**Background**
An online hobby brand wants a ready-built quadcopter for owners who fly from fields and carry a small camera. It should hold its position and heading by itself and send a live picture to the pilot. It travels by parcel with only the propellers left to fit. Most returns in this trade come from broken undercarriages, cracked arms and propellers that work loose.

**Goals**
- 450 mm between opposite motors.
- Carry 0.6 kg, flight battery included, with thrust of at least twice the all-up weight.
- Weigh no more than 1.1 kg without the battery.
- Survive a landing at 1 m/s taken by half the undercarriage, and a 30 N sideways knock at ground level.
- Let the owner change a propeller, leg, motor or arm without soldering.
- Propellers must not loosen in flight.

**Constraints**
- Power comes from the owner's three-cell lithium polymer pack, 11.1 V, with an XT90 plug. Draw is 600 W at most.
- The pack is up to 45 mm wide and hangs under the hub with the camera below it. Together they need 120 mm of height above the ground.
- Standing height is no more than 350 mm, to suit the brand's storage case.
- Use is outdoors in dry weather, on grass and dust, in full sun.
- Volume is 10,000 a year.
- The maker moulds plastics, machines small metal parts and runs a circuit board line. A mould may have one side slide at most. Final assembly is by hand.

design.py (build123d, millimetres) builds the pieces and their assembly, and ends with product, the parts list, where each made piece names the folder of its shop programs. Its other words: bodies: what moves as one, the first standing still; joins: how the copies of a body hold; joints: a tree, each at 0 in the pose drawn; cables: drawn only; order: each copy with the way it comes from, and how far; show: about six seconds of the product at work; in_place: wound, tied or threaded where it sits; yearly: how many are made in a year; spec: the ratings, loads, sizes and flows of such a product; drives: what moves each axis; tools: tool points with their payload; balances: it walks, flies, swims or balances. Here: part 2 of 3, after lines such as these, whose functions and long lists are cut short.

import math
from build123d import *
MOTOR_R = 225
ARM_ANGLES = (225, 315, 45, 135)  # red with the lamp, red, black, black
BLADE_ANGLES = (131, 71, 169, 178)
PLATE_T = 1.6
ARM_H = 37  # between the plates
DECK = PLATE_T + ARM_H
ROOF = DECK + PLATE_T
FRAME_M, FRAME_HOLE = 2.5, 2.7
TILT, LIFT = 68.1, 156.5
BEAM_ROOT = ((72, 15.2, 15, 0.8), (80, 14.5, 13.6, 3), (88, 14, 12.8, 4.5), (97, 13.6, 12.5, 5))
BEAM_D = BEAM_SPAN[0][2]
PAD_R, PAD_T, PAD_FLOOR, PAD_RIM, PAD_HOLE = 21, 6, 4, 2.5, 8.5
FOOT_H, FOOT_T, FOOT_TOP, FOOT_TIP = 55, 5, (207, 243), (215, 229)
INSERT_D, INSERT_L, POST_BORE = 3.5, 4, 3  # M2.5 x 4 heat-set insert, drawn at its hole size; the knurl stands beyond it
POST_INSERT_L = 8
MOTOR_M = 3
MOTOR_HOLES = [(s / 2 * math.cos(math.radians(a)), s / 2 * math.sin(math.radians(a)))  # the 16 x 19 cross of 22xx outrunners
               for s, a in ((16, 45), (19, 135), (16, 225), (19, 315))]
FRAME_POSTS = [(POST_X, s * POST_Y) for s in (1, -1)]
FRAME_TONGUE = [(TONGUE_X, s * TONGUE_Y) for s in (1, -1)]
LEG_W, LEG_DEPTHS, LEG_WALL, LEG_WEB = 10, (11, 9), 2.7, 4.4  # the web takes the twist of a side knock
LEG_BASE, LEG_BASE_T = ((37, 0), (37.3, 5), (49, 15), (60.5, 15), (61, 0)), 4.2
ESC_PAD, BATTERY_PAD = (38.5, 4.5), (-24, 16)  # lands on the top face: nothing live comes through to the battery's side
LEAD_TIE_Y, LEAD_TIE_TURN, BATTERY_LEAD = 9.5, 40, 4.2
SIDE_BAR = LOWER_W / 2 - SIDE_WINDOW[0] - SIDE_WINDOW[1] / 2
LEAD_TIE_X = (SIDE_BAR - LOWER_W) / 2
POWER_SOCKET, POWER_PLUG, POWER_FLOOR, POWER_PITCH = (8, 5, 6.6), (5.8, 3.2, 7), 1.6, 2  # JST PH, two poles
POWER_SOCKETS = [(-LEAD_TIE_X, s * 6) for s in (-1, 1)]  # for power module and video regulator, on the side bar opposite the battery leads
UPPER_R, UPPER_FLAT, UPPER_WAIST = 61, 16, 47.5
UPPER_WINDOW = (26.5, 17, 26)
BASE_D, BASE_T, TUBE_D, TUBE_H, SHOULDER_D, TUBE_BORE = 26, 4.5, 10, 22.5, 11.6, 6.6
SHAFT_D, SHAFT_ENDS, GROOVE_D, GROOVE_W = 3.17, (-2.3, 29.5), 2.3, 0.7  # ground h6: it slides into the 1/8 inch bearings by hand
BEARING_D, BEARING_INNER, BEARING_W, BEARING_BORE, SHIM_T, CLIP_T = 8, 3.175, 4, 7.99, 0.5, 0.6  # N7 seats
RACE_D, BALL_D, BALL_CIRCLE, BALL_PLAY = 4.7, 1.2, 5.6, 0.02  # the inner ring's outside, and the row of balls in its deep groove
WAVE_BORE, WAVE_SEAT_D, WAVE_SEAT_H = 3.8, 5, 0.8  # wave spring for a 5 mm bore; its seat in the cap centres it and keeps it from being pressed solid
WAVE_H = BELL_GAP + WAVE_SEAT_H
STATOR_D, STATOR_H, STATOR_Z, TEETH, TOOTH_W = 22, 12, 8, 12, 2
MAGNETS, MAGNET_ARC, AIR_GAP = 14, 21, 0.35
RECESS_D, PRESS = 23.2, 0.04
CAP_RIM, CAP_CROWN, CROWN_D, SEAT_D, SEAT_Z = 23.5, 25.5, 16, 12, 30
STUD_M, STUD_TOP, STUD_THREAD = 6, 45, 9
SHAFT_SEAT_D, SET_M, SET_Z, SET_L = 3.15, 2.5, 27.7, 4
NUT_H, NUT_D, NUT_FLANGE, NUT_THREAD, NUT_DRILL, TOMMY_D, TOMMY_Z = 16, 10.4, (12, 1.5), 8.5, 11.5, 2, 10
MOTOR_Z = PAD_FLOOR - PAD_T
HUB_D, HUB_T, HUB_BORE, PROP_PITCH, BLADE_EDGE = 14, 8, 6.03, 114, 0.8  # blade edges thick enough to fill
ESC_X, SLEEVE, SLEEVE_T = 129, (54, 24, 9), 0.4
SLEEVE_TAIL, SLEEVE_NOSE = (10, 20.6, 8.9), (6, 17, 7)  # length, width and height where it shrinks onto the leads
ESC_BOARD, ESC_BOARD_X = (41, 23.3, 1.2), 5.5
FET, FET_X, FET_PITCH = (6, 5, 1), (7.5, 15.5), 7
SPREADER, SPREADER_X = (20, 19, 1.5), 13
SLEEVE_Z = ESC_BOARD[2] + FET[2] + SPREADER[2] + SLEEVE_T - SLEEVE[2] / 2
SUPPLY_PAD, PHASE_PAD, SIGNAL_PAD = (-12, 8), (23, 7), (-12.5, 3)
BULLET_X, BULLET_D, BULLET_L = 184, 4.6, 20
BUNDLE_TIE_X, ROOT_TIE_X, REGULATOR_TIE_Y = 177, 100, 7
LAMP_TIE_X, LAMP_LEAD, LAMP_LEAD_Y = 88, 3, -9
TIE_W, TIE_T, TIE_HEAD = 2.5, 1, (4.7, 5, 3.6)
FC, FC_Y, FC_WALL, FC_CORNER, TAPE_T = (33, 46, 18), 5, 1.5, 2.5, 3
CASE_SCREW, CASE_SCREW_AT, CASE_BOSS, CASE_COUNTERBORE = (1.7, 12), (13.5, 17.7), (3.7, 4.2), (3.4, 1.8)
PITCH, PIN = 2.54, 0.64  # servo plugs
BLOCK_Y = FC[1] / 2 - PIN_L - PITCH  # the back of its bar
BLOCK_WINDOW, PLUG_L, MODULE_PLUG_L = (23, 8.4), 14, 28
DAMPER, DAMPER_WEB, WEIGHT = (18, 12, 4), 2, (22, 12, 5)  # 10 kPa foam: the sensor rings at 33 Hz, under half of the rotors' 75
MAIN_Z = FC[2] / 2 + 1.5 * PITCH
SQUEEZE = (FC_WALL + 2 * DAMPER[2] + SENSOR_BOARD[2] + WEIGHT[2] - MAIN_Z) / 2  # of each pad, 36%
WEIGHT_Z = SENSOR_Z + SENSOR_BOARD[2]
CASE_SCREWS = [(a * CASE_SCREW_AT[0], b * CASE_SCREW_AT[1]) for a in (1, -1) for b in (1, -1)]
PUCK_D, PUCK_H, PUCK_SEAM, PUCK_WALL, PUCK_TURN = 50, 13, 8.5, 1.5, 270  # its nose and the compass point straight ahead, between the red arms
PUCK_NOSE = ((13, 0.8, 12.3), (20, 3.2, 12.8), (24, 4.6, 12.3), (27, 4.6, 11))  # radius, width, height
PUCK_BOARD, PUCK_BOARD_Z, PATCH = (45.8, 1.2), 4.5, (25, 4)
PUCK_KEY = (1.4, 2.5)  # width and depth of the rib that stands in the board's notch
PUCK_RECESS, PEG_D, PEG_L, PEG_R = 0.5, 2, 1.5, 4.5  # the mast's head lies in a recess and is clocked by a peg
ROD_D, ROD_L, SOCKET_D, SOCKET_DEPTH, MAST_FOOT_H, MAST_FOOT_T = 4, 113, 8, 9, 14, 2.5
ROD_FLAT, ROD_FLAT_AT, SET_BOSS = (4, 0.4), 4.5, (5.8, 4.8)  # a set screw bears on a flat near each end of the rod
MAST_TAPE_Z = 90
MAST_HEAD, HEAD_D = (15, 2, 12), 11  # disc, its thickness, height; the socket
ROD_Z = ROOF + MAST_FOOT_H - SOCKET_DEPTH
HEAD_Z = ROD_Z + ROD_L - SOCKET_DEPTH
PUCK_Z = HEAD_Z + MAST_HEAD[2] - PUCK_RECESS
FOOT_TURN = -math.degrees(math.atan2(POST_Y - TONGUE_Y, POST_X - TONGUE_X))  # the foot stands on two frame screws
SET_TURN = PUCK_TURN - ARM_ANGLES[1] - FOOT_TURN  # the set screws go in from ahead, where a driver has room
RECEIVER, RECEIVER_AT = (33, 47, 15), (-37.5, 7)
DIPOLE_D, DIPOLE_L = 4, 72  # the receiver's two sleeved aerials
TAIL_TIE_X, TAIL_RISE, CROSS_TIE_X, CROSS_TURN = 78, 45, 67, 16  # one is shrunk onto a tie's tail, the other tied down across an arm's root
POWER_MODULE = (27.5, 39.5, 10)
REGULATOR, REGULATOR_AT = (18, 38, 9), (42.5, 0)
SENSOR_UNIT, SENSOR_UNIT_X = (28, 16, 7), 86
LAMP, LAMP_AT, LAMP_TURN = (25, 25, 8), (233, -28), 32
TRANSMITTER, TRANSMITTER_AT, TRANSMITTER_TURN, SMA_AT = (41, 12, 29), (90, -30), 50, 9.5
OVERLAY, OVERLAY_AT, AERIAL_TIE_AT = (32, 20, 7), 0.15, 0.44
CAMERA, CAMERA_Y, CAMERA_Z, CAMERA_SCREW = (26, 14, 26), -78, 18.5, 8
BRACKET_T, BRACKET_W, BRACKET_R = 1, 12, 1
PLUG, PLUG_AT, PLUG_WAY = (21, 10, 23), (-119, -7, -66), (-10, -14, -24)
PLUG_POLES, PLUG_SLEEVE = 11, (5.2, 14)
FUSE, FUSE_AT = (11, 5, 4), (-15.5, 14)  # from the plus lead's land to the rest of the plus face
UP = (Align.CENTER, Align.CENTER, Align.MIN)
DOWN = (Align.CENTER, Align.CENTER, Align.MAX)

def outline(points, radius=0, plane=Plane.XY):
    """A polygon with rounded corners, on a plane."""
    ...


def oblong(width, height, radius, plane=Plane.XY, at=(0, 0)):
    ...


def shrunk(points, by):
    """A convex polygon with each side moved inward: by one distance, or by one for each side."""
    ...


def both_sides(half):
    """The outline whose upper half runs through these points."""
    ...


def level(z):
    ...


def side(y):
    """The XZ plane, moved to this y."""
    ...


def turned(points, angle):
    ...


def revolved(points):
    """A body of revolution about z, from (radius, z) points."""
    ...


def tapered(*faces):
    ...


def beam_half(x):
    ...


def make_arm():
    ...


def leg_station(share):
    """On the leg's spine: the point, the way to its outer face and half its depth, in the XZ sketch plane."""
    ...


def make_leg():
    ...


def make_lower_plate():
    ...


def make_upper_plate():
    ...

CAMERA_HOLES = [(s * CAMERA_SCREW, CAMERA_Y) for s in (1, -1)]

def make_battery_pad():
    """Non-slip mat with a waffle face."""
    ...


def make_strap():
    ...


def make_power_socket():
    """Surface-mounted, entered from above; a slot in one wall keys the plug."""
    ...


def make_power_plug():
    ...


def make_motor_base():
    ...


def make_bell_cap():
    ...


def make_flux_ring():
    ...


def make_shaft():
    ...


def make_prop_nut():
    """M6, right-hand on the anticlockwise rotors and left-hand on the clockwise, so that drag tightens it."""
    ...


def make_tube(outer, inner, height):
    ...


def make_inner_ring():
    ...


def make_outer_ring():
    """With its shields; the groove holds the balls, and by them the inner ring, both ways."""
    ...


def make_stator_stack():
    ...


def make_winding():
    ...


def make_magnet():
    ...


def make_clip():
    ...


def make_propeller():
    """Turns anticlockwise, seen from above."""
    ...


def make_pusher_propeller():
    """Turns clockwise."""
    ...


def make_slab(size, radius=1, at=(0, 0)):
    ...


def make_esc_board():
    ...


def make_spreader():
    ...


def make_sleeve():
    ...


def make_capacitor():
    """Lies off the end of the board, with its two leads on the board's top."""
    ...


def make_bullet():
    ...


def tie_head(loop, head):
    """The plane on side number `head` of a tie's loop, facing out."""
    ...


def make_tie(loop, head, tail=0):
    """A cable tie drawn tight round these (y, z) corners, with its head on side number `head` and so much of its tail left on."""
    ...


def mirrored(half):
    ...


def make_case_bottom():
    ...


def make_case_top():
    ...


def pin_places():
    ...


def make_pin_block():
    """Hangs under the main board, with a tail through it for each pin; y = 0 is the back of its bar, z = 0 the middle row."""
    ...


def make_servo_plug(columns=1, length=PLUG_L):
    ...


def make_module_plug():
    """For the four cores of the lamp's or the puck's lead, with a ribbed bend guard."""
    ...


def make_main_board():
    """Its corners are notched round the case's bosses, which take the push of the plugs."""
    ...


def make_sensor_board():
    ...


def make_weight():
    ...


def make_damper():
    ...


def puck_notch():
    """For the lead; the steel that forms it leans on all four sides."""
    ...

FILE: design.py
def make_puck_bottom():
    r, wall, seat, (key_w, key_deep) = PUCK_D / 2, PUCK_WALL, MAST_HEAD[0] / 2 + 0.1, PUCK_KEY
    body = revolved([(0, PUCK_RECESS), (seat, PUCK_RECESS), (seat + 0.3, 0), (r - 1, 0), (r - 0.2, 0.8), (r, PUCK_SEAM), (r - wall + 0.5, PUCK_SEAM), (r - wall + 0.45, PUCK_SEAM + 1),
                     (r - wall - 0.4, PUCK_SEAM + 1), (r - wall - 0.5, wall + 0.6), (r - wall - 1.1, wall), (0, wall)])
    key_in, key_out = PUCK_BOARD[0] / 2 - key_deep, r - wall + 0.1
    with BuildPart() as bottom:
        add(body)
        for angle in range(30, 360, 60):  # ribs under the board
            loft([Rot(0, 0, angle) * oblong(w, t, 0.2, level(z), (r - wall - 2, 0)) for w, t, z in ((4.2, 1.2, wall - 0.3), (4, 1, PUCK_BOARD_Z))], ruled=True)
        loft([oblong(key_out - key_in - less, key_w - less, 0.5, level(z), (-(key_in + key_out) / 2, 0)) for z, less in ((wall - 0.3, 0), (PUCK_SEAM - 2, 0.15))], ruled=True)
        with Locations((PEG_R, 0, PUCK_RECESS)):
            Cone(PEG_D / 2 - 0.15, PEG_D / 2 - 0.05, PEG_L - 0.3, align=DOWN)
        add(puck_notch(), mode=Mode.SUBTRACT)
    return bottom.part


def puck_nose():
    """A ridge that grows out of the dome and hoods the lead; it shows the way ahead."""
    def section(x, width, top):
        foot = PUCK_SEAM if x > PUCK_D / 2 - PUCK_WALL else top - 1.2
        with BuildSketch(mode=Mode.PRIVATE) as ridge:
            Polygon((-width / 2, foot), (width / 2, foot), (0.4 * width, top), (-0.4 * width, top), align=None)
            fillet(ridge.vertices().group_by(Axis.Y)[-1], width / 4)
        return Plane.YZ.offset(x) * ridge.sketch_local.face()

    return tapered(*(section(*row) for row in PUCK_NOSE))


def puck_room():
    """The hollow of the dome, with the step that takes the lower shell's lip."""
    r, wall = PUCK_D / 2, PUCK_WALL
    with BuildPart(mode=Mode.PRIVATE) as room:
        with BuildSketch(Plane.XZ):
            with BuildLine():
                Polyline((8, PUCK_H - wall), (0, PUCK_H - wall), (0, PUCK_SEAM), (r - wall + 0.55, PUCK_SEAM), (r - wall + 0.5, PUCK_SEAM + 1.2),
                         (r - wall - 0.3, PUCK_SEAM + 1.2), (r - 2.6, PUCK_H - 1.2 - wall))
                RadiusArc((r - 2.6, PUCK_H - 1.2 - wall), (8, PUCK_H - wall), -140)
            make_face()
        revolve(axis=Axis.Z)
    return room.part


def make_puck_top():
    r, nose, room = PUCK_D / 2, puck_nose(), puck_room()
    with BuildPart() as top:
        with BuildSketch(Plane.XZ):
            with BuildLine():
                Polyline((8, PUCK_H), (0, PUCK_H), (0, PUCK_SEAM), (r, PUCK_SEAM), (r - 0.05, PUCK_SEAM + 1.1))
                RadiusArc((r - 0.05, PUCK_SEAM + 1.1), (r - 2.2, PUCK_H - 1.2), -2.6)
                RadiusArc((r - 2.2, PUCK_H - 1.2), (8, PUCK_H), -140)
            make_face()
        revolve(axis=Axis.Z)
        add(nose)
        add(room, mode=Mode.SUBTRACT)
        loft([oblong(w, t, 0.3, level(z), (r - 1.2, 0)) for w, t, z in ((1.3, 3.2, PUCK_SEAM), (1.4, 3.3, PUCK_SEAM + 1.5))], ruled=True)  # key, in the lead's notch
    return top.part


def make_puck_board():
    (across, thick), (key_w, key_deep) = PUCK_BOARD, PUCK_KEY
    with BuildPart() as board:
        with BuildSketch():
            Circle(across / 2)
            with Locations((-across / 2, 0)):
                SlotOverall(2 * key_deep + 0.6, key_w + 0.1, mode=Mode.SUBTRACT)
        extrude(amount=thick)
    return board.part


MAST_SPAN = math.dist(FRAME_POSTS[1], FRAME_TONGUE[1])
SOCKET_BORE = ROD_D + 0.1
FOOT_SET_Z, HEAD_SET_Z = MAST_FOOT_H - SOCKET_DEPTH + ROD_FLAT_AT, SOCKET_DEPTH - ROD_FLAT_AT


def mast_foot_pins():
    """The socket's cored bore and the two screw holes."""
    r, floor = SOCKET_BORE / 2, MAST_FOOT_H - SOCKET_DEPTH
    return [revolved([(0, floor), (r - 0.7, floor), (r - 0.25, MAST_FOOT_H), (0, MAST_FOOT_H)]),
            *(Pos(s * MAST_SPAN / 2, 0) * revolved([(0, 0), (FRAME_HOLE / 2, 0), (FRAME_HOLE / 2 + 0.15, MAST_FOOT_T), (0, MAST_FOOT_T)]) for s in (1, -1))]


def mast_foot_casting():
    r, pins, (reach, wide) = SOCKET_D / 2, mast_foot_pins(), SET_BOSS
    socket = revolved([(0, 1), (r + 1, 1), (r + 1, MAST_FOOT_T), (r + 0.2, MAST_FOOT_T + 0.8), (r - 0.2, MAST_FOOT_H), (0, MAST_FOOT_H)])
    with BuildPart(mode=Mode.PRIVATE) as casting:
        with BuildSketch():
            SlotOverall(MAST_SPAN + 8, SOCKET_D + 3)
        extrude(amount=MAST_FOOT_T, taper=3)
        add(socket)
        loft([Rot(0, 0, SET_TURN) * oblong(reach - less, wide - 2 * less, 1, level(z), ((reach - less) / 2, 0))  # boss for the set screw
              for z, less in ((1, -0.2), (MAST_FOOT_H - 1.5, 0.1))], ruled=True)
        add(pins, mode=Mode.SUBTRACT)
    return casting.part


def make_mast_foot():
    casting, r, floor = mast_foot_casting(), SOCKET_BORE / 2, MAST_FOOT_H - SOCKET_DEPTH
    drilled = revolved([(0, floor - 0.6 * r), (r, floor), (r, MAST_FOOT_H - 0.3), (r + 0.3, MAST_FOOT_H), (0, MAST_FOOT_H)])
    with BuildPart() as foot:
        add(casting)
        add(drilled, mode=Mode.SUBTRACT)
        with Locations(Rot(0, 0, SET_TURN) * Location((0, 0, FOOT_SET_Z), (0, 90, 0))):
            Cylinder(SET_M / 2, SOCKET_D, align=UP, mode=Mode.SUBTRACT)
    return foot.part


def make_mast_rod():
    """Both flats face ahead."""
    length, depth = ROD_FLAT
    with BuildPart() as rod:
        Cylinder(ROD_D / 2, ROD_L, align=UP)
        with Locations(*[(ROD_D / 2, 0, z) for z in (ROD_FLAT_AT, ROD_L - ROD_FLAT_AT)]):
            Box(2 * depth, ROD_D, length, mode=Mode.SUBTRACT)
    return rod.part


HEAD_PROFILE = [(HEAD_D / 2 - 1, 0), (HEAD_D / 2, 1), (HEAD_D / 2, MAST_HEAD[2] - MAST_HEAD[1] - 1),
                (HEAD_D / 2 + 1, MAST_HEAD[2] - MAST_HEAD[1]), (MAST_HEAD[0] / 2, MAST_HEAD[2] - MAST_HEAD[1]), (MAST_HEAD[0] / 2, MAST_HEAD[2])]


def make_mast_head():
    r, top = SOCKET_BORE / 2, MAST_HEAD[2]
    body = revolved([*HEAD_PROFILE, (0, top), (0, SOCKET_DEPTH + 0.6 * r), (r, SOCKET_DEPTH), (r, 0.3), (r + 0.3, 0)])
    peg_hole = Pos(PEG_R, 0, top) * revolved([(0, 0), (PEG_D / 2, 0), (PEG_D / 2, -PEG_L), (0, -PEG_L - 0.3 * PEG_D)])
    with BuildPart() as head:
        add(body)
        add(peg_hole, mode=Mode.SUBTRACT)
        with Locations(Location((0, 0, HEAD_SET_Z), (0, 90, 0))):
            Cylinder(SET_M / 2, HEAD_D / 2, align=UP, mode=Mode.SUBTRACT)
    return head.part


def make_mast_tape():
    """Wound round the rod and the puck's lead."""
    with BuildPart() as tape:
        with BuildSketch():
            with Locations((ROD_D / 2 - 0.2, 0)):
                SlotOverall(2 * ROD_D + 0.2, ROD_D + 0.6)
                SlotOverall(2 * ROD_D - 0.35, ROD_D + 0.05, mode=Mode.SUBTRACT)
        extrude(amount=19)
    return tape.part


# ---- Camera and bought units
def make_camera_bracket():
    inner, t, top = CAMERA[0] / 2, BRACKET_T, CAMERA_Z + BRACKET_W / 2
    with BuildPart() as bracket:
        with BuildSketch(Plane.XZ) as section:
            Polygon(*mirrored([(inner + t, 0), (inner + t, top), (inner, top), (inner, t)]), align=None)
            fillet(section.vertices().group_by(Axis.Y)[1], BRACKET_R)
            fillet(section.vertices().group_by(Axis.Y)[0], BRACKET_R + t)
        extrude(amount=BRACKET_W / 2, both=True)
        fillet(bracket.edges().filter_by(Axis.X).group_by(Axis.Z)[-1], 3)
        with GridLocations(2 * CAMERA_SCREW, 0, 2, 1):
            Cylinder(FRAME_HOLE / 2, 2 * t, mode=Mode.SUBTRACT)
        with Locations(Location((0, 0, CAMERA_Z), (0, 90, 0))):
            Cylinder(1.1, 4 * inner, mode=Mode.SUBTRACT)
    return bracket.part


def make_camera():
    width, depth, height = CAMERA
    with BuildPart() as camera:
        extrude(oblong(width, height, 4, Plane.XZ), depth / 2, both=True)
        with Locations(Location((0, depth / 2, 0), (-90, 0, 0))):
            Cylinder(6, 3, align=UP)
        with Locations(Location((0, depth / 2 + 3, 0), (-90, 0, 0))):
            Cylinder(7, 4, align=UP)
        with Locations(Location((0, depth / 2 + 7, 0), (90, 0, 0))):
            Cone(5.5, 3.5, 1.2, align=UP, mode=Mode.SUBTRACT)
        with Locations(*[Location((s * width / 2, 0, 0), (0, -90 * s, 0)) for s in (1, -1)]):
            Cylinder(1, 5, align=UP, mode=Mode.SUBTRACT)
    return camera.part


def make_unit(size, edge=1.5):
    """A cased or sleeved electronic unit, with the panel that takes its label."""
    with BuildPart() as unit:
        Box(*size, align=UP)
        fillet(unit.edges(), edge)
        extrude(oblong(size[0] - 2 * edge - 2, size[1] - 2 * edge - 2, 1, level(size[2])), 0.3, dir=(0, 0, -1), mode=Mode.SUBTRACT)
    return unit.part


def make_receiver():
    case, (width, length, height) = make_unit(RECEIVER), RECEIVER
    with BuildPart() as receiver:
        add(case)
        with BuildSketch(side(-length / 2)):
            with Locations((0, height / 2)):
                Rectangle(11 * PITCH + 0.6, 3 * PITCH + 0.6)
                with GridLocations(PITCH, PITCH, 11, 3):
                    Rectangle(PIN, PIN, mode=Mode.SUBTRACT)
        extrude(amount=-6, mode=Mode.SUBTRACT)
        with Locations((0, 14 - length / 2, height)):
            Box(width, 1, 1, mode=Mode.SUBTRACT)  # seam of the plug hood
    return receiver.part


def make_lamp():
    case = make_unit(LAMP, 1)
    with BuildPart() as lamp:
        add(case)
        with Locations((0, 0, LAMP[2] - 0.3)):
            Cone(3.5, 2.5, 1, align=UP)  # lens
        with Locations((LAMP[0] / 2, 0, LAMP[2] / 2)):
            Box(11, 7.5, 2.5, mode=Mode.SUBTRACT)  # micro USB socket, opposite the lead: the controller's set-up port
    return lamp.part


def make_overlay():
    sleeve = make_unit(OVERLAY, 2)
    with BuildPart() as overlay:
        add(sleeve)
        with Locations((OVERLAY[0] / 2, 0, OVERLAY[2] / 2)):
            with GridLocations(0, PITCH, 1, 6):
                Box(12, PIN, PIN)
    return overlay.part


SMA_D, SMA_L = 6.35, 5  # 1/4-36 SMA thread


def make_transmitter():
    length, thick, width = TRANSMITTER
    with BuildPart() as transmitter:
        Box(*TRANSMITTER)
        fillet(transmitter.edges(), 1.5)
        with Locations((0, -thick / 2, 0)):
            Box(length - 7, 0.6, width - 7, mode=Mode.SUBTRACT)
        with Locations(Location((length / 2, 0, SMA_AT), (0, 90, 0))):
            Cylinder(SMA_D / 2, SMA_L, align=UP)
    return transmitter.part


def make_aerial():
    with BuildPart() as aerial:
        with BuildSketch(Plane.XZ) as section:
            Polygon((SMA_D / 2, 0), (4.8, 0), (4.8, 13), (4, 14), (4, 21), (2.8, 22), (2.8, 26), (0.9, 26), (0.9, 45), (4.2, 45), (5.2, 100),
                    (5.6, 101), (5.6, 118), (0, 118), (0, SMA_L + 1), (SMA_D / 2, SMA_L + 1), align=None)
            fillet(section.vertices().group_by(Axis.Y)[-1].sort_by(Axis.X)[-1], 4.5)
        revolve(axis=Axis.Z)
    return aerial.part


def make_battery_plug():
    """XT90, male: the shroud is keyed by two cut corners."""
    width, thick, length = PLUG
    shape = both_sides([(width / 2, thick / 2), (3 - width / 2, thick / 2), (-width / 2, thick / 2 - 3)])
    with BuildPart() as plug:
        extrude(outline(shape, 0.8), length, dir=(0, 0, 1))
        extrude(outline(shrunk(shape, 0.9), 0.4, level(length)), 12, dir=(0, 0, -1), mode=Mode.SUBTRACT)
        with Locations((0, 0, length - 12)):
            with GridLocations(PLUG_POLES, 0, 2, 1):
                Cylinder(2.25, 10, align=UP)
        with GridLocations(PLUG_POLES, 0, 2, 1):
            Cylinder(PLUG_SLEEVE[0] / 2, PLUG_SLEEVE[1], align=DOWN)  # sleeved solder cups
        with Locations(*[(1, s * thick / 2, z) for s in (1, -1) for z in (4, 6.5, 9)]):
            Box(12, 1, 1.2, mode=Mode.SUBTRACT)  # finger grips
    return plug.part


def make_screw(d, length):
    """ISO 4762."""
    head, key = {2: (3.8, 1.5), 2.5: (4.5, 2), 3: (5.5, 2.5)}[d]
    with BuildPart() as screw:
        Cylinder(head / 2, d, align=UP)
        chamfer(screw.edges().sort_by(Axis.Z)[-1], d / 10)
        Cylinder(d / 2, length, align=DOWN)
        with BuildSketch(level(d)):
            RegularPolygon(key / 2, 6, major_radius=False)
        extrude(amount=-0.55 * d, mode=Mode.SUBTRACT)
    return screw.part


def make_set_screw():
    with BuildPart() as screw:
        Cylinder(SET_M / 2, SET_L, align=DOWN)
        with BuildSketch():
            RegularPolygon(1.3 / 2, 6, major_radius=False)
        extrude(amount=-1.5, mode=Mode.SUBTRACT)
    return screw.part


def make_insert(length=INSERT_L):
    with BuildPart() as insert:
        Cylinder(INSERT_D / 2, length, align=DOWN)
        Cylinder(FRAME_M / 2, length, align=DOWN, mode=Mode.SUBTRACT)
    return insert.part


def make_case_screw():
    """Pan head, forms its own thread."""
    d, length = CASE_SCREW
    with BuildPart() as screw:
        Cylinder(1.6, 1.4, align=UP)
        fillet(screw.edges().sort_by(Axis.Z)[-1], 0.6)
        Cylinder(d / 2, length, align=DOWN)
        chamfer(screw.edges().sort_by(Axis.Z)[0], 0.6)
        with Locations(*[Location((0, 0, 1.4), (0, 0, angle)) for angle in (0, 90)]):
            Box(1.7, 0.4, 1.6, mode=Mode.SUBTRACT)
    return screw.part


def make_nut():
    """ISO 4032 M2.5."""
    with BuildPart() as nut:
        with BuildSketch():
            RegularPolygon(2.5, 6, major_radius=False, rotation=30)
            Circle(FRAME_M / 2, mode=Mode.SUBTRACT)
        extrude(amount=2)
    return nut.part


OVER_LAMP_LEAD = [(LAMP_LEAD_Y + s * LAMP_LEAD / 2, LAMP_LEAD + 0.1 + 0.2 * s) for s in (1, -1)]


def make_arm_tie(x, below, over=()):
    """Round the beam at x, what hangs under it and what lies on it."""
    half = beam_half(x + TIE_W / 2 * (1 if x > ROOT_TIE_X else -1))
    loop = mirrored([*below, (half, -9.3), (half, 0)])
    return make_tie([*loop[:len(below) + 2], *over, *loop[len(below) + 2:]], len(below))


def make_esc_tie(over=()):
    return make_arm_tie(ESC_X, [(SLEEVE[1] / 2 - 1.4, -BEAM_D - SLEEVE[2]), (SLEEVE[1] / 2 + 0.05, 1.4 - BEAM_D - SLEEVE[2])], over)


def make_bundle_tie(x, depth, over=()):
    return make_arm_tie(x, [(1.4 * BULLET_D, -BEAM_D - depth), (beam_half(x) - 2.2, 0.4 - BEAM_D)], over)


def make_lamp_root_tie():
    return make_arm_tie(LAMP_TIE_X, [(beam_half(LAMP_TIE_X) - 2.4, -BEAM_D - 0.5)], OVER_LAMP_LEAD)


def tail_loop():
    """Round a black arm, with the head across its upper edge."""
    half, depth, (y, z) = beam_half(TAIL_TIE_X - TIE_W / 2), BEAM_ROOT[0][2] - 0.8, turned([(0, 2)], TAIL_RISE)[0]
    return [(half - y, -z), (half + y, z), (-half, 0), (-half, -depth), (half, -depth)]


def make_tail_tie():
    return make_tie(tail_loop(), 0, DIPOLE_L)


def make_cross_tie():
    """Round a black arm's root and over the aerial that lies aslant on it."""
    half, depth = beam_half(CROSS_TIE_X - TIE_W / 2), BEAM_ROOT[0][2] + 2.6
    return make_tie(mirrored([(half, -depth), (half, 0), (half - 2.5, DIPOLE_D)]), 0)


def make_dipole():
    """A receiver aerial in its shrink sleeve."""
    with BuildPart() as dipole:
        Cylinder(DIPOLE_D / 2, DIPOLE_L, align=UP)
        Box(TIE_W - PRESS, TIE_T - PRESS, DIPOLE_L, align=UP, mode=Mode.SUBTRACT)
    return dipole.part


def make_lead_tie():
    """Strain relief: aslant round a battery lead and the plate's side bar."""
    turn = math.radians(LEAD_TIE_TURN)
    half = (SIDE_BAR + TIE_W * math.sin(turn)) / 2 / math.cos(turn)
    return make_tie(mirrored([(half, 0), (half, PLATE_T), (2.6, PLATE_T + BATTERY_LEAD)]), 2)


def make_controller_tie():
    window = UPPER_WINDOW[0] - UPPER_WINDOW[1] / 2 + 0.05
    return make_tie(mirrored([(POWER_MODULE[0] / 2, DECK - POWER_MODULE[2]), (window, DECK - 1), (window, ROOF + 1), (FC[0] / 2, ROOF + TAPE_T + FC[2])]), 2)


def make_regulator_tie():
    (width, _, height), x = REGULATOR, REGULATOR_AT[0]
    window = UPPER_WINDOW[0] + UPPER_WINDOW[1] / 2 - 0.05
    return make_tie([(window, DECK), (UPPER_WAIST + 1, DECK), (x + width / 2, ROOF + 0.6), (x + width / 2, ROOF + height),
                     (x - width / 2, ROOF + height), (x - width / 2, ROOF + 0.6)], 2)


def make_overlay_tie():
    depth = 2 * leg_station(OVERLAY_AT)[2] + 0.05
    return make_tie(mirrored([(LEG_W / 2, -depth), (OVERLAY[1] / 2, 0.6), (OVERLAY[1] / 2, OVERLAY[2])]), 1)


def make_aerial_tie():
    half, deep, far = LEG_W / 2, leg_station(AERIAL_TIE_AT)[2] + 0.03, -LEG_W / 2 - TRANSMITTER[1] + 1
    return make_tie([(half, -deep), (half, deep), (-half, deep), (far + 2.8, 3.2), (far, 0.2), (far, -4), (far + 3, -7), (far + 7, -7)], 0)


# ---- Places
POSE = Pos(0, 0, LIFT) * Rot(-TILT, 0, 0)
FLIP = Rot(180, 0, 0)
LEGS = [POSE * Rot(0, 0, angle) for angle in ARM_ANGLES]
ARMS = [leg * Pos(0, 0, DECK) for leg in LEGS]
MOTORS = [arm * Pos(MOTOR_R, 0, MOTOR_Z) for arm in ARMS]
ROTORS = [motor * Rot(0, 0, blade - angle) for motor, blade, angle in zip(MOTORS, BLADE_ANGLES, ARM_ANGLES)]
ESCS = [arm * Pos(ESC_X, 0, -BEAM_D - SLEEVE[2] / 2) * FLIP * Pos(0, 0, -SLEEVE_Z) for arm in ARMS]
BEARINGS = [Pos(0, 0, z) for z in (0, TUBE_H - BEARING_W)]
PHASES = [k * FET_PITCH for k in (-1, 0, 1)]
BULLETS = [Pos(BULLET_X, k * BULLET_D, -BEAM_D - BULLET_D / 2) for k in (-1, 0, 1)]
CASE = POSE * Pos(0, FC_Y, ROOF + TAPE_T)
BLOCKS = [CASE * Rot(0, 0, angle) * Pos(0, BLOCK_Y, FC[2] / 2) for angle in (0, 180)]
RADIO = POSE * Pos(*RECEIVER_AT, ROOF + TAPE_T)
MOTOR_PORTS, TELEMETRY_PORT, SUPPLY_PORT = (3, 4, 5, 2), 0, 8  # of the block at +y, counted from -x
OUTPUT_PLUGS = [BLOCKS[0] * Pos(pin_places()[k], PITCH, 0) for k in (*MOTOR_PORTS, TELEMETRY_PORT, SUPPLY_PORT)]
STICK_PLUGS = [BLOCKS[1] * Pos(-x, PITCH, 0) for x in pin_places()[:5]]
MODULE_PLUGS = [BLOCKS[1] * Pos(-x - PITCH / 2, PITCH, 0) for x in pin_places()[5::2]]  # lamp, puck
POWER_SEATS = [POSE * Pos(*at, PLATE_T) * Rot(0, 0, -90) for at in POWER_SOCKETS]
RADIO_PLUGS = [RADIO * Pos(k * PITCH, 6 - RECEIVER[1] / 2, RECEIVER[2] / 2) * Rot(0, 0, 180) for k in (5, 4, 3, 2, 1, -5)]
MAST_AT = [(a + b) / 2 for a, b in zip(FRAME_POSTS[1], FRAME_TONGUE[1])]
MAST_FOOT = LEGS[1] * Pos(*MAST_AT, ROOF) * Rot(0, 0, FOOT_TURN)
MAST = LEGS[1] * Pos(*MAST_AT) * Rot(0, 0, PUCK_TURN - ARM_ANGLES[1])
MAST_SETS = [MAST * Pos(ROD_D / 2 - ROD_FLAT[1] + SET_L, 0, z) * Rot(0, 90, 0) for z in (ROOF + FOOT_SET_Z, HEAD_Z + HEAD_SET_Z)]
DIPOLES = [ARMS[3] * Pos(TAIL_TIE_X, 0) * tie_head(tail_loop(), 0).offset(TIE_HEAD[2]).location,
           ARMS[2] * Pos(CROSS_TIE_X, 0, DIPOLE_D / 2) * Rot(0, 0, -CROSS_TURN) * Rot(90, 0, 0) * Pos(0, 0, -DIPOLE_L / 2)]
PUCK = MAST * Pos(0, 0, PUCK_Z)
BRACKET = POSE * Pos(0, CAMERA_Y, PLATE_T) * Rot(0, 0, 180)  # the camera looks ahead, between the red arms
FOOT_SIDE = (FOOT_T - (PAD_T - 1 + LAMP_AT[1]) / (PAD_T + 1 - FOOT_H)) / 2
LAMP_SEAT = ARMS[0] * Pos(LAMP_AT[0], FOOT_SIDE, LAMP_AT[1]) * Rot(-90 - math.degrees(0.5 / (FOOT_H - PAD_T - 1)), 0, 0) * Rot(0, 0, -LAMP_TURN)
VIDEO = LEGS[1] * Pos(TRANSMITTER_AT[0], -LEG_W / 2 - TRANSMITTER[1] / 2, TRANSMITTER_AT[1]) * Rot(0, TRANSMITTER_TURN, 0)
AERIAL = VIDEO * Pos(TRANSMITTER[0] / 2, 0, SMA_AT) * Rot(0, 90, 0)
PLUG_SEAT = POSE * Plane(PLUG_AT, Vector(PLUG_WAY).cross(Vector(-1, 0, 0.6)), PLUG_WAY).location
TOP_SCREWS = [(k, p) for k in range(4) for p in FRAME_POSTS + FRAME_TONGUE if k != 1 or p[1] > 0]


def on_leg(share, outward=0):
    """A frame on a leg: x down its spine, z toward its outer face; outward = 1 lies on that face."""
    point, normal, half = leg_station(share)
    point += normal * half * outward
    return Plane((point.X, 0, point.Y), (normal.Y, 0, -normal.X), (normal.X, 0, normal.Y)).location


OVERLAY_SEAT = LEGS[0] * on_leg(OVERLAY_AT, 1)

if __name__ == "__main__":
    arm, leg, prop, pusher, prop_nut = make_arm(), make_leg(), make_propeller(), make_pusher_propeller(), make_prop_nut()
    base, cap, ring, shaft, magnet = make_motor_base(), make_bell_cap(), make_flux_ring(), make_shaft(), make_magnet()
    stack, winding, clip, set_screw = make_stator_stack(), make_winding(), make_clip(), make_set_screw()
    inner_ring, outer_ring, shim = make_inner_ring(), make_outer_ring(), make_tube(4.6, SHAFT_D + 0.05, SHIM_T)
    esc_board, fet, spreader, capacitor, sleeve = make_esc_board(), make_slab(FET, 0.2), make_spreader(), make_capacitor(), make_sleeve()
    bullet, esc_tie, bundle_tie, regulator_tie = make_bullet(), make_esc_tie(), make_bundle_tie(BUNDLE_TIE_X, BULLET_D), make_regulator_tie()
    insert, nut, damper, pin_block, servo_plug = make_insert(), make_nut(), make_damper(), make_pin_block(), make_servo_plug()
    short_screw, long_screw, motor_screw, camera_screw = make_screw(FRAME_M, 6), make_screw(FRAME_M, 8), make_screw(MOTOR_M, 8), make_screw(2, 5)
    bracket_screw, case_screw, lead_tie, leg_screw = make_screw(FRAME_M, 5), make_case_screw(), make_lead_tie(), make_screw(FRAME_M, 12)
    post_insert, wave_washer, dipole = make_insert(POST_INSERT_L), make_tube(RACE_D, WAVE_BORE, WAVE_H), make_dipole()
    power_socket, power_plug, module_plug = make_power_socket(), make_power_plug(), make_module_plug()
    assembly = Compound(children=[
        POSE * make_lower_plate(),  # Lower plate-1
        POSE * Pos(0, 0, DECK) * make_upper_plate(),  # Upper plate-1
        *[place * arm for place in ARMS[:2]],  # Red arm
        *[place * arm for place in ARMS[2:]],  # Black arm
        *[place * leg for place in LEGS[:2]],  # Black leg
        *[place * leg for place in LEGS[2:]],  # White leg
        *[place * Pos(*p) * insert for place in ARMS for p in FRAME_POSTS + FRAME_TONGUE],  # Insert
        *[place * Pos(*p, POST_INSERT_L - ARM_H) * post_insert for place in ARMS for p in FRAME_POSTS],  # Post insert
        *[LEGS[k] * Pos(*p, ROOF) * short_screw for k, p in TOP_SCREWS],  # Frame screw
        *[place * Pos(*p, -LEG_BASE_T) * FLIP * leg_screw for place in LEGS for p in FRAME_POSTS],  # Leg screw
        POSE * FLIP * make_battery_pad(),  # Battery pad-1
        POSE * make_strap(),  # Battery strap-1
        PLUG_SEAT * make_battery_plug(),  # Battery plug-1
        POSE * Pos(*FUSE_AT, PLATE_T) * make_slab(FUSE, 0.3),  # Battery fuse-1
        *[POSE * Pos(LEAD_TIE_X, s * LEAD_TIE_Y) * Rot(0, 0, -90 - s * LEAD_TIE_TURN) * lead_tie for s in (1, -1)],  # Lead tie
        *[place * power_socket for place in POWER_SEATS],  # Power socket
        *[place * Pos(0, 0, POWER_FLOOR) * power_plug for place in POWER_SEATS],  # Power plug
        *[place * base for place in MOTORS],  # Motor base
        *[place * Pos(*p, -PAD_FLOOR) * FLIP * motor_screw for place in MOTORS for p in MOTOR_HOLES],  # Motor screw
        *[place * stack for place in MOTORS],  # Stator stack
        *[place * winding for place in MOTORS],  # Stator winding
        *[place * seat * outer_ring for place in MOTORS for seat in BEARINGS],  # Bearing outer ring
        *[place * seat * inner_ring for place in ROTORS for seat in BEARINGS],  # Bearing inner ring
        *[place * shaft for place in ROTORS],  # Motor shaft
        *[place * Pos(0, 0, -SHIM_T) * shim for place in ROTORS],  # Shim
        *[place * Pos(0, 0, TUBE_H) * wave_washer for place in ROTORS],  # Wave washer
        *[place * Pos(0, 0, -SHIM_T - CLIP_T) * clip for place in ROTORS],  # Shaft clip
        *[place * cap for place in ROTORS[0::2]],  # Bell cap
        *[place * cap for place in ROTORS[1::2]],  # Left-hand bell cap
        *[place * Pos(SHAFT_D / 2 + SET_L, 0, SET_Z) * Rot(0, 90, 0) * set_screw for place in ROTORS],  # Set screw
        *[place * ring for place in ROTORS],  # Flux ring
        *[place * Rot(0, 0, 360 / MAGNETS * k - MAGNET_ARC / 2) * magnet for place in ROTORS for k in range(MAGNETS)],  # Magnet
        *[place * Pos(0, 0, SEAT_Z + HUB_T / 2) * prop for place in ROTORS[0::2]],  # Anticlockwise propeller
        *[place * Pos(0, 0, SEAT_Z + HUB_T / 2) * pusher for place in ROTORS[1::2]],  # Clockwise propeller
        *[place * Pos(0, 0, SEAT_Z + HUB_T) * prop_nut for place in ROTORS[0::2]],  # Propeller nut
        *[place * Pos(0, 0, SEAT_Z + HUB_T) * prop_nut for place in ROTORS[1::2]],  # Left-hand propeller nut
        *[place * esc_board for place in ESCS],  # Speed controller board
        *[place * Pos(FET_X[0], y, ESC_BOARD[2]) * fet for place in ESCS for y in PHASES],  # High-side transistor
        *[place * Pos(FET_X[1], y, ESC_BOARD[2]) * fet for place in ESCS for y in PHASES],  # Low-side transistor
        *[place * Pos(SPREADER_X, 0, ESC_BOARD[2] + FET[2]) * spreader for place in ESCS],  # Heat spreader
        *[place * capacitor for place in ESCS],  # Capacitor
        *[place * sleeve for place in ESCS],  # Shrink sleeve
        *[place * seat * bullet for place in ARMS for seat in BULLETS],  # Bullet connector
        *[place * Pos(ESC_X, 0) * esc_tie for place in ARMS[1:]],  # Speed controller tie
        *[place * Pos(BUNDLE_TIE_X, 0) * bundle_tie for place in ARMS[1:3]],  # Bundle tie
        ARMS[0] * Pos(BUNDLE_TIE_X, 0) * make_bundle_tie(BUNDLE_TIE_X, BULLET_D, OVER_LAMP_LEAD),  # Lamp bundle tie-1
        ARMS[0] * Pos(ESC_X, 0) * make_esc_tie(OVER_LAMP_LEAD),  # Lamp lead tie-1
        ARMS[0] * Pos(LAMP_TIE_X, 0) * make_lamp_root_tie(),  # Lamp root tie-1
        ARMS[3] * Pos(BUNDLE_TIE_X, 0) * bundle_tie,  # Red bundle tie-1
        ARMS[3] * Pos(ROOT_TIE_X, 0) * make_bundle_tie(ROOT_TIE_X, 7),  # Red root tie-1

        CASE * Pos(0, 0, -TAPE_T) * make_slab((FC[0] - 4, FC[1] - 10, TAPE_T)),  # Controller tape-1
        CASE * make_case_bottom(),  # Controller bottom-1
        CASE * make_case_top(),  # Controller top-1
        *[CASE * Pos(*at, CASE_COUNTERBORE[1]) * FLIP * case_screw for at in CASE_SCREWS],  # Case screw
        *[CASE * Pos(0, 0, z - SQUEEZE / 2) * damper for z in (FC_WALL, WEIGHT_Z + WEIGHT[2])],  # Damping pad
        CASE * Pos(0, 0, WEIGHT_Z) * Rot(0, 180, 0) * make_sensor_board(),  # Sensor board-1
        CASE * Pos(0, 0, WEIGHT_Z) * make_weight(),  # Sensor weight-1
        CASE * Pos(0, 0, MAIN_Z) * make_main_board(),  # Main board-1
        *[place * pin_block for place in BLOCKS],  # Pin block
        *[place * servo_plug for place in OUTPUT_PLUGS + STICK_PLUGS + RADIO_PLUGS],  # Servo plug
        *[place * module_plug for place in MODULE_PLUGS],  # Module plug
        POSE * Pos(0, FC_Y) * Rot(0, 0, -90) * make_controller_tie(),  # Controller tie-1
        POSE * Pos(0, 0, DECK) * FLIP * make_unit(POWER_MODULE),  # Power module-1
        RADIO * Pos(-4, -RECEIVER_AT[1], -TAPE_T) * make_slab((11, 30, TAPE_T)),  # Receiver tape-1
        RADIO * make_receiver(),  # Receiver-1
        *[place * dipole for place in DIPOLES],  # Receiver aerial
        ARMS[3] * Pos(TAIL_TIE_X, 0) * make_tail_tie(),  # Tail tie-1
        ARMS[2] * Pos(CROSS_TIE_X, 0) * make_cross_tie(),  # Cross tie-1
        POSE * Pos(*REGULATOR_AT, ROOF) * make_unit(REGULATOR, 2.5),  # Video regulator-1
        *[POSE * Pos(0, s * REGULATOR_TIE_Y) * Rot(0, 0, -90) * regulator_tie for s in (1, -1)],  # Regulator tie
        ARMS[2] * Pos(SENSOR_UNIT_X, 0) * make_unit(SENSOR_UNIT, 1),  # Voltage sensor-1
        MAST_FOOT * make_mast_foot(),  # Mast foot-1
        *[MAST_FOOT * Pos(s * MAST_SPAN / 2, 0, MAST_FOOT_T) * long_screw for s in (1, -1)],  # Mast screw
        MAST * Pos(0, 0, ROD_Z) * make_mast_rod(),  # Mast rod-1
        *[place * set_screw for place in MAST_SETS],  # Mast set screw
        MAST * Pos(0, 0, MAST_TAPE_Z) * make_mast_tape(),  # Mast tape-1
        MAST * Pos(0, 0, HEAD_Z) * make_mast_head(),  # Mast head-1
        PUCK * make_puck_bottom(),  # Puck bottom-1
        PUCK * make_puck_top(),  # Puck top-1
        PUCK * Pos(0, 0, PUCK_BOARD_Z + PUCK_BOARD[1]) * FLIP * make_puck_board(),  # Puck board-1
        PUCK * Pos(0, 0, PUCK_BOARD_Z + PUCK_BOARD[1]) * make_slab((PATCH[0], *PATCH), 2),  # Patch aerial-1
        LAMP_SEAT * make_lamp(),  # Status lamp-1
        VIDEO * make_transmitter(),  # Video transmitter-1
        AERIAL * make_aerial(),  # Video aerial-1
        LEGS[1] * on_leg(AERIAL_TIE_AT) * make_aerial_tie(),  # Aerial tie-1
        OVERLAY_SEAT * make_overlay(),  # Overlay board-1
        OVERLAY_SEAT * make_overlay_tie(),  # Overlay tie-1
        BRACKET * make_camera_bracket(),  # Camera bracket-1
        *[POSE * Pos(*p) * FLIP * bracket_screw for p in CAMERA_HOLES],  # Bracket screw
        *[POSE * Pos(*p, PLATE_T + BRACKET_T) * nut for p in CAMERA_HOLES],  # Bracket nut
        BRACKET * Pos(0, 0, CAMERA_Z) * make_camera(),  # Camera-1
        *[BRACKET * Pos(s * (CAMERA[0] / 2 + BRACKET_T), 0, CAMERA_Z) * Rot(0, 90 * s, 0) * camera_screw for s in (1, -1)],  # Camera screw
    ])


# ---- Wiring
def spot(frame, *point):
    return (frame * Pos(*point)).position


def way(frame, *direction):
    return [round(v, 5) for v in (spot(frame, *direction) - frame.position).normalized()]


def run(frame, *points):
    return [spot(frame, *p) for p in points]


def lead(d, colour, *points):
    """A cable through these points; it leaves and arrives along its first and last stretch."""
    steps = [(b - a).normalized() for a, b in zip(points, points[1:])]
    ways = [steps[0], steps[0], *(a + b for a, b in zip(steps[1:-2], steps[2:-1])), steps[-1], steps[-1]]
    return {"d": d, "finish": f"{colour} plastic",
            "through": [["frame", [round(v, 2) for v in p], [round(v, 3) for v in w.normalized()]] for p, w in zip(points, ways)]}


def into(plug, length=PLUG_L):
    return run(plug, (0, length + 2, 0), (0, length, 0))


def from_power_plug(k, pole):
    top = POWER_FLOOR + POWER_PLUG[2]
    return run(POWER_SEATS[k], *((pole * POWER_PITCH / 2, 0, z) for z in (top, top + 3)))


def arm_leads(k):
    arm, esc, motor, end, low = ARMS[k], ESCS[k], MOTORS[k], SLEEVE[0] / 2, -BEAM_D - BULLET_D / 2
    near, far, leads = BULLET_X - BULLET_L / 2, BULLET_X + BULLET_L / 2, []
    for n, gap in zip((-1, 0, 1), (-3, 2.8, 4.9)):  # gap: where the lead drops through the lattice
        y = n * BULLET_D
        leads.append(lead(1.8, "black", *run(esc, (PHASE_PAD[0], -n * PHASE_PAD[1], -0.9), (PHASE_PAD[0] + 2, -n * (PHASE_PAD[1] - 0.5), -0.9), (end + SLEEVE_NOSE[0], -y, -0.9)),
                          *run(arm, (168, y, low - 3.2), (BUNDLE_TIE_X, y, low - 4.9), (186, y * 1.3, low - 9.5), (far + 1, y * 1.4, low - 13),
                               (far + 7.5, y * 1.2, low - 6.5), (far + 1, y, low), (far, y, low))))
        leads.append(lead(1.8, "black", *run(motor, (-7.4, n * 1.9, STATOR_Z - 1.9), (-8.2, n * 1.9, STATOR_Z - 2.8), (-13.5, n * 1.9, 3.2)),
                          *run(arm, (198, n * 2.2, 1.4), (184, gap, 2.3), (173, gap, 2.2), (164.5, gap, -6.5), (167.5, (3 * gap + y) / 4, low + 1.6), (near - 0.5, y, low), (near, y, low))))
    for s, colour in ((1, "red"), (-1, "black")):
        leads.append(lead(2.8, colour, *run(esc, (SUPPLY_PAD[0], -s * SUPPLY_PAD[1], -1.4), (-end, -s * SUPPLY_PAD[1], -1.4)),
                          *run(arm, (92, s * 6.5, -17), (72, s * 4.5, -24), (54, s * ESC_PAD[1], -32.5),
                               (ESC_PAD[0] + 3, s * ESC_PAD[1], 1.4 - ARM_H), (ESC_PAD[0], s * ESC_PAD[1], 1.4 - ARM_H))))
    x = pin_places()[MOTOR_PORTS[k]]
    inside = run(POSE, (x * 5, -8, 19), (x, 24, 19)) if k < 2 else run(POSE, (x * 3, 23, 19), (x * 1.5, 33, 19))
    leads.append(lead(1.5, "orange", *run(esc, (*SIGNAL_PAD, -0.75), (SIGNAL_PAD[0] - 1, SIGNAL_PAD[1] + 0.6, -1), (-18, 5.2, -2.8), (-end, 5.2, -2.8)),
                      *run(arm, (90, -2, -16), (70, 0, -19.5), (42, 0, -19.5)), *inside, *run(POSE, (x, 46, 23), (x, 55, 38), (x, 48, 50.5)), *into(OUTPUT_PLUGS[k])))
    return leads


def hub_leads():
    leads, top, module = [], ROOF + REGULATOR[2] / 2, DECK - POWER_MODULE[2]
    for s, colour in ((1, "red"), (-1, "black")):
        x, y, z = *BATTERY_PAD, PLATE_T + BATTERY_LEAD / 2
        leads.append(lead(BATTERY_LEAD, colour, *run(POSE, (x, s * y, z), (x - 12, s * (y - 1.5), z + 1.6), (LEAD_TIE_X, s * LEAD_TIE_Y, z), (-62, 1 + s * 7.5, z),
                                                     (-86, 5 + s * 5, -8), (-103, 5 + s * 6, -31)),
                          *run(PLUG_SEAT, *((s * PLUG_POLES / 2, 0, -PLUG_SLEEVE[1] - z) for z in (4, 0)))))
        (x, y), (_, y2), inner = *POWER_SOCKETS, REGULATOR_AT[0] - REGULATOR[0] / 2
        leads.append(lead(1.4, colour, *from_power_plug(0, s), *run(POSE, (x - 7, y - s, 21), (35, y - 2 - s, 15), (25, y - 4 - s, 17), (20, y - 5 - s, module + 2),
                                                                    (POWER_MODULE[0] / 2 + 2, y - 5 - s, module + 4), (POWER_MODULE[0] / 2, y - 5 - s, module + 4))))
        leads.append(lead(1.4, colour, *from_power_plug(1, s), *run(POSE, (x - 7, y2 - s, 21), (35, y2 - 2 - s, 16), (26, 1 - s, 24), (25.5, -s, ROOF),
                                                                    (inner - 2, -s, top + 1), (inner, -s, top + 1))))
    for k in range(5):
        a, b = STICK_PLUGS[k], RADIO_PLUGS[k]
        leads.append(lead(1.5, "orange" if k % 2 else "brown", *reversed(into(a)), *run(a, (7 + k * PITCH, PLUG_L + 10 + 2.8 * k, 3 * (k % 2))), *into(b)))
    x, y = pin_places()[SUPPLY_PORT], POWER_MODULE[1] / 2
    leads.append(lead(1.5, "brown", *run(POSE, (x, y, module + 4), (x, y + 6, module + 4), (x, 46, module + 2), (x, 56, 41), (x, 48, 51.5)), *into(OUTPUT_PLUGS[5])))
    x = pin_places()[TELEMETRY_PORT]
    leads.append(lead(1.5, "brown", *reversed(into(OUTPUT_PLUGS[4])), *run(POSE, (x, 48, 50.5), (x, 56, 38), (x, 46, 18), (-10, 10, 11)), *run(LEGS[0], (32, -2, 15.5), (58, -1, 15.5)),
                      *run(OVERLAY_SEAT, (-8, -2, 11), (-4, -3, OVERLAY[2] - 0.3))))
    y, z = LAMP_LEAD_Y, LAMP_LEAD / 2
    leads.append(lead(LAMP_LEAD, "black", *run(LAMP_SEAT, (-LAMP[0] / 2, -9, 4), (-LAMP[0] / 2 - 1, -9, 4)),
                      *run(ARMS[0], (201, 11, -25), (191, 22, -9), (189, 16, 5), (187, 2, 6), (182, y + 2.5, z + 0.6), (BUNDLE_TIE_X, y, z), (171, y - 6, z + 0.5), (160, -28, 4), (145, -19, 3),
                           (ESC_X + 5, y - 1, z), (ESC_X, y, z), (108, y + 1, z), (LAMP_TIE_X, y, z), (LAMP_TIE_X - 5, y + 1, z + 0.3), (76, 2, 6)),
                      *run(POSE, (-24, -66, 52), (-6, -66, 54), (2.5, -56, 52.5)), *into(MODULE_PLUGS[0], MODULE_PLUG_L)))
    z = PUCK_SEAM - 1.3
    leads.append(lead(3, "dark grey", *run(PUCK, (PUCK_BOARD[0] / 2 - 3.5, 0, z), (PUCK_D / 2 + 1, 0, z), (35, 0, -3), (29, 0, -16), (12, 0, -28)),
                      *run(MAST, (3.7, 0, MAST_TAPE_Z + 23), (3.7, 0, MAST_TAPE_Z + 9), (3.7, 0, MAST_TAPE_Z), (4.4, 0, MAST_TAPE_Z - 5)),
                      *run(POSE, (23, -56, 74), (15, -65, 60), (10, -56, 53)), *into(MODULE_PLUGS[1], MODULE_PLUG_L)))
    leads.append(lead(1.5, "brown", *run(ARMS[2], (SENSOR_UNIT_X - SENSOR_UNIT[0] / 2, 0, 5.5), (SENSOR_UNIT_X - SENSOR_UNIT[0] / 2 - 3, 0, 6.3)),
                      *run(POSE, (28, 26, 50), (23, 0, 55), (20, -20, 62), (0, -34, 66), (-36, -47, 62), (-50, -39, 53)), *into(RADIO_PLUGS[5])))
    leads.append(lead(1.5, "red", *run(ARMS[2], (SENSOR_UNIT_X + SENSOR_UNIT[0] / 2, 0, 3.5), (SENSOR_UNIT_X + SENSOR_UNIT[0] / 2 + 2, 0, 3.5), (107, 10, 3), (99, 20, -6), (78, 23, -18)),
                      *run(POSE, (10, 44, 13), (-12, 26, 9), (BATTERY_PAD[0] + 8, BATTERY_PAD[1] + 4.5, PLATE_T + 1.5), (BATTERY_PAD[0] + 7, BATTERY_PAD[1] + 3.5, PLATE_T + 0.7))))
    inlet = lambda z: run(VIDEO, (-TRANSMITTER[0] / 2 - 3, 0, z), (-TRANSMITTER[0] / 2, 0, z))
    back = lambda x: run(BRACKET, (x, -CAMERA[1] / 2, CAMERA_Z), (x, -CAMERA[1] / 2 - 3, CAMERA_Z))
    x, y = REGULATOR_AT[0], REGULATOR[1] / 2
    leads.append(lead(1.5, "red", *run(POSE, (x, -y, top), (x, -y - 1, top + 0.2), (50, -26, top + 2), (60, -20, 36)), *run(LEGS[1], (66, 24, 12), (76, 6, 7), (77, -9, 1)), *inlet(6)))
    leads.append(lead(1.5, "red", *run(POSE, (x - 4, -y, top), (x - 4, -y - 2, top + 0.3), (43, -39, 46), (38, -57, 44), (20, -63, 36), (8, -60, 26)), *reversed(back(-5))))
    leads.append(lead(1.5, "yellow", *back(0), *run(POSE, (-12, -58, 19), (-36, -69, 14)), *run(OVERLAY_SEAT, (-4, 7, 9), (-4, 5, OVERLAY[2] - 0.3))))
    leads.append(lead(1.5, "yellow", *run(OVERLAY_SEAT, (-8, 5, OVERLAY[2] - 0.3), (-9, 7, 9)), *run(POSE, (-36, -64, 10), (0, -66, 7), (34, -66, 5)), *inlet(0)))
    x, y = RECEIVER_AT[0], RECEIVER_AT[1] + RECEIVER[1] / 2
    for start, bends, dipole in zip((-9, 9), ([(-51, 39, 52), (-58, 40, 48)], [(-16, 58, 58), (8, 79, 50)]), DIPOLES):
        leads.append(lead(1.2, "grey", *run(POSE, (x + start, y, 53), (x + start, y + 3, 53), *bends), *run(dipole, (0, 4.5, -3), (0, DIPOLE_D / 2, 2))))
    return leads


# ---- Product
ARM_NAMES = ("Red arm-1", "Red arm-2", "Black arm-1", "Black arm-2")
LEG_NAMES = ("Black leg-1", "Black leg-2", "White leg-1", "White leg-2")
PROP_NAMES = ("Anticlockwise propeller-1", "Clockwise propeller-1", "Anticlockwise propeller-2", "Clockwise propeller-2")
CAP_NAMES = ("Bell cap-1", "Left-hand bell cap-1", "Bell cap-2", "Left-hand bell cap-2")
NUT_NAMES = ("Propeller nut-1", "Left-hand propeller nut-1", "Propeller nut-2", "Left-hand propeller nut-2")
BUNDLE_TIES = ("Lamp bundle tie-1", "Bundle tie-1", "Bundle tie-2", "Red bundle tie-1")
ESC_TIES = ("Lamp lead tie-1", "Speed controller tie-1", "Speed controller tie-2", "Speed controller tie-3")
PLUGS = [f"Servo plug-{n + 1}" for n in range(len(OUTPUT_PLUGS + STICK_PLUGS + RADIO_PLUGS))]
AT_OUTPUTS, AT_INPUTS, AT_RECEIVER = PLUGS[:len(OUTPUT_PLUGS)], [*PLUGS[len(OUTPUT_PLUGS):-len(RADIO_PLUGS)], "Module plug-1", "Module plug-2"], PLUGS[-len(RADIO_PLUGS):]
ABOVE, BELOW = way(POSE, 0, 0, 1), way(POSE, 0, 0, -1)
STATOR = "wound stator 2212, 12 teeth, delta, 920 rpm/V, 15 A"
BEARING = "shielded ball bearing 3.175 x 8 x 4"


def of(name, k, count=1):
    """The copies of a piece that belong to arm k."""
    return [f"{name}-{k * count + n + 1}" for n in range(count)]


def one(name, k):
    return f"{name}-{k + 1}"


def transistors(k):
    return of("High-side transistor", k, 3) + of("Low-side transistor", k, 3)


def made(folder, material, finish, **more):
    return {"folder": folder, "material": material, "finish": finish, **more}


def bought(name, material, finish, grams, **more):
    return {"bought": name, "material": material, "finish": finish, "grams": grams, **more}


def cable_tie(colour, length=160):
    return bought(f"cable tie 2.5 x {length}, nylon, 80 N", "PA6", f"{colour} plastic", 0.35, flexible=True)


def thread(male, d, pitch, start, end):
    return {"male": male, "d": d, "pitch": pitch, "from": list(start), "to": list(end)}


def put(copies, direction=None, travel=30):
    return {"put": [copies] if isinstance(copies, str) else list(copies), **({"from": direction, "travel": travel} if direction else {})}


def tied(*copies):
    return {"put": list(copies), "in_place": "tied"}


def arm_joins(k):
    # press: inserts and the propeller nut's neck are melted in, and the sleeve is shrunk on
    # Outer rings and flux ring are pressed in with retaining compound as well
    # The inner rings are a slip fit: the wave washer's preload turns them with the shaft, and the bell draws off once the clip is out.
    arm, cap, base, shaft, ring, board, sleeve = ARM_NAMES[k], CAP_NAMES[k], *(one(n, k) for n in ("Motor base", "Motor shaft", "Flux ring", "Speed controller board", "Shrink sleeve"))
    return [*([c, arm, "press"] for c in of("Insert", k, 4) + of("Post insert", k, 2)), *([c, base, "press"] for c in of("Bearing outer ring", k, 2)),
            *([c, ring, "glue"] for c in of("Magnet", k, MAGNETS)),
            [one("Stator stack", k), base, "glue"], [shaft, cap, "press"], [ring, cap, "press"], [one("Shaft clip", k), shaft, "snap"],
            [NUT_NAMES[k], PROP_NAMES[k], "press"],
            *([c, board, "solder"] for c in transistors(k) + of("Capacitor", k)),
            *([c, one("Heat spreader", k), "glue"] for c in transistors(k)), [sleeve, board, "press"],
            *([ESC_TIES[k], c, "tie"] for c in (arm, sleeve)), *([BUNDLE_TIES[k], c, "tie"] for c in (arm, *of("Bullet connector", k, 3)))]


def arm_steps(k):
    """Bell, motor, speed controller and arm are each built aside."""
    outer, inner = of("Bearing outer ring", k, 2), of("Bearing inner ring", k, 2)
    return [
        {"group": f"bell {k + 1}", "steps": [put(CAP_NAMES[k]), put(of("Motor shaft", k), BELOW), put(of("Set screw", k), way(ROTORS[k], 1, 0, 0), 15),
                                             put(of("Flux ring", k), BELOW), put(of("Magnet", k, MAGNETS), BELOW), put(of("Wave washer", k), BELOW)]},
        {"group": f"motor {k + 1}", "steps": [put(of("Motor base", k)), put([outer[0], inner[0]], BELOW), put([outer[1], inner[1]], ABOVE),
                                              put(of("Stator stack", k) + of("Stator winding", k), ABOVE), put(f"@bell {k + 1}", ABOVE, 40),
                                              put(of("Shim", k), BELOW), put(of("Shaft clip", k), way(ROTORS[k], -1, 0, 0), 20)]},
        {"group": f"speed controller {k + 1}", "steps": [put(of("Speed controller board", k)), put(transistors(k), BELOW), put(of("Capacitor", k), BELOW),
                                                         put(of("Heat spreader", k), BELOW), {"put": of("Shrink sleeve", k), "in_place": "shrunk"}]},
        {"group": f"arm {k + 1}", "steps": [put(ARM_NAMES[k]), put(of("Insert", k, 4), ABOVE), put(of("Post insert", k, 2), BELOW), put(f"@motor {k + 1}", ABOVE),
                                            put(of("Motor screw", k, 4), BELOW, 60), put(f"@speed controller {k + 1}", BELOW, 50), tied(ESC_TIES[k]),
                                            *(put(c, BELOW, 50) for c in of("Bullet connector", k, 3)), tied(BUNDLE_TIES[k])]}]


STUD = [thread(True, STUD_M, 1, (0, 0, STUD_TOP - STUD_THREAD), (0, 0, STUD_TOP))]
NUT = [thread(False, STUD_M, 1, (0, 0, 0), (0, 0, NUT_THREAD))]

product = {
    "name": "Quadcopter",
    "yearly": 10000,
    "pieces": {
        "Lower plate": made("lower_plate", "FR4", "#17181a plastic"),
        "Upper plate": made("upper_plate", "FR4", "#17181a plastic"),
        "Red arm": made("arm", "PA6-GF30", "#6e1c26 plastic"),
        "Black arm": made("arm", "PA6-GF30", "#1b1c20 plastic"),
        "Black leg": made("leg", "PA6-GF30", "#1b1c20 plastic"),
        "White leg": made("leg", "PA6-GF30", "#e9e7e0 plastic"),
        "Battery pad": made("battery_pad", "rubber EPDM", "black rubber"),
        "Motor base": made("motor_base", "aluminium 6061-T6", "#9c2230 anodised"),
        "Bell cap": made("bell_cap", "aluminium 6061-T6", "#9c2230 anodised", threads=STUD),
        "Left-hand bell cap": made("bell_cap_left", "aluminium 6061-T6", "#9c2230 anodised", threads=STUD),
        "Flux ring": made("flux_ring", "mild steel S235", "blackened steel"),
        "Motor shaft": made("motor_shaft", "stainless steel 420", "steel"),
        "Anticlockwise propeller": made("propeller_anticlockwise", "PA6-GF30", "#4a4946 plastic"),
        "Clockwise propeller": made("propeller_clockwise", "PA6-GF30", "#4a4946 plastic"),
        "Propeller nut": made("propeller_nut", "aluminium 6061-T6", "aluminium", threads=NUT),
        "Left-hand propeller nut": made("propeller_nut_left", "aluminium 6061-T6", "black anodised", threads=NUT),
        "Speed controller board": made("esc_board", "FR4", "green plastic"),
        "Heat spreader": made("heat_spreader", "aluminium 5052-H32", "aluminium"),
        "Controller bottom": made("controller_bottom", "ASA", "#b9b6b0 plastic"),
        "Controller top": made("controller_top", "ASA", "#b8402c plastic"),
        "Main board": made("main_board", "FR4", "green plastic"),
        "Sensor board": made("sensor_board", "FR4", "green plastic"),
        "Sensor weight": made("sensor_weight", "brass C260", "brass"),
        "Damping pad": made("damping_pad", "foam", "dark grey foam"),
        "Mast foot": made("mast_foot", "aluminium A380", "black paint"),
        "Mast rod": made("mast_rod", "aluminium 6061-T6", "aluminium"),
        "Mast head": made("mast_head", "aluminium 6061-T6", "#9c2230 anodised"),
        "Puck bottom": made("puck_bottom", "ASA", "#8f3324 plastic"),
        "Puck top": made("puck_top", "ASA", "#c4c1bc plastic"),
        "Puck board": made("puck_board", "FR4", "green plastic"),
        "Camera bracket": made("camera_bracket", "aluminium 5052-H32", "black anodised"),
        "Insert": {"bought": "INSERT M2.5x4", "finish": "brass"},
        "Post insert": {"bought": "INSERT M2.5x8", "finish": "brass"},
        "Case screw": {"bought": "TAPPING 1.7x12", "finish": "zinc steel"},
        **{name: {"bought": f"ISO4762 {size}", "finish": finish} for name, size, finish in (
            ("Frame screw", "M2.5x6", "blackened steel"), ("Leg screw", "M2.5x12", "blackened steel"), ("Mast screw", "M2.5x8", "blackened steel"),
            ("Bracket screw", "M2.5x5", "blackened steel"), ("Motor screw", "M3x8", "zinc steel"), ("Camera screw", "M2x5", "blackened steel"))},
        **{name: {"bought": "ISO4026 M2.5x4", "finish": "blackened steel"} for name in ("Set screw", "Mast set screw")},
        "Bracket nut": {"bought": "ISO4032 M2.5"},
        "Shaft clip": {"bought": "DIN6799 2.3"},
        "Shim": bought("shim washer 3.2 x 4.6 x 0.5", "brass", "brass", 0.04),
        "Wave washer": bought("crest-to-crest wave spring washer 3.8 x 4.7, 17-7 PH, 3 turns of 0.13, 1.84 high, 5 N at 1.14", "spring steel", "steel", 0.02),
        "Bearing outer ring": bought(BEARING, "steel", "steel", 0.55),
        "Bearing inner ring": bought(BEARING, "steel", "steel", 0.25),
        "Stator stack": bought(STATOR, "electrical steel M270-35A", "steel", 16.4),
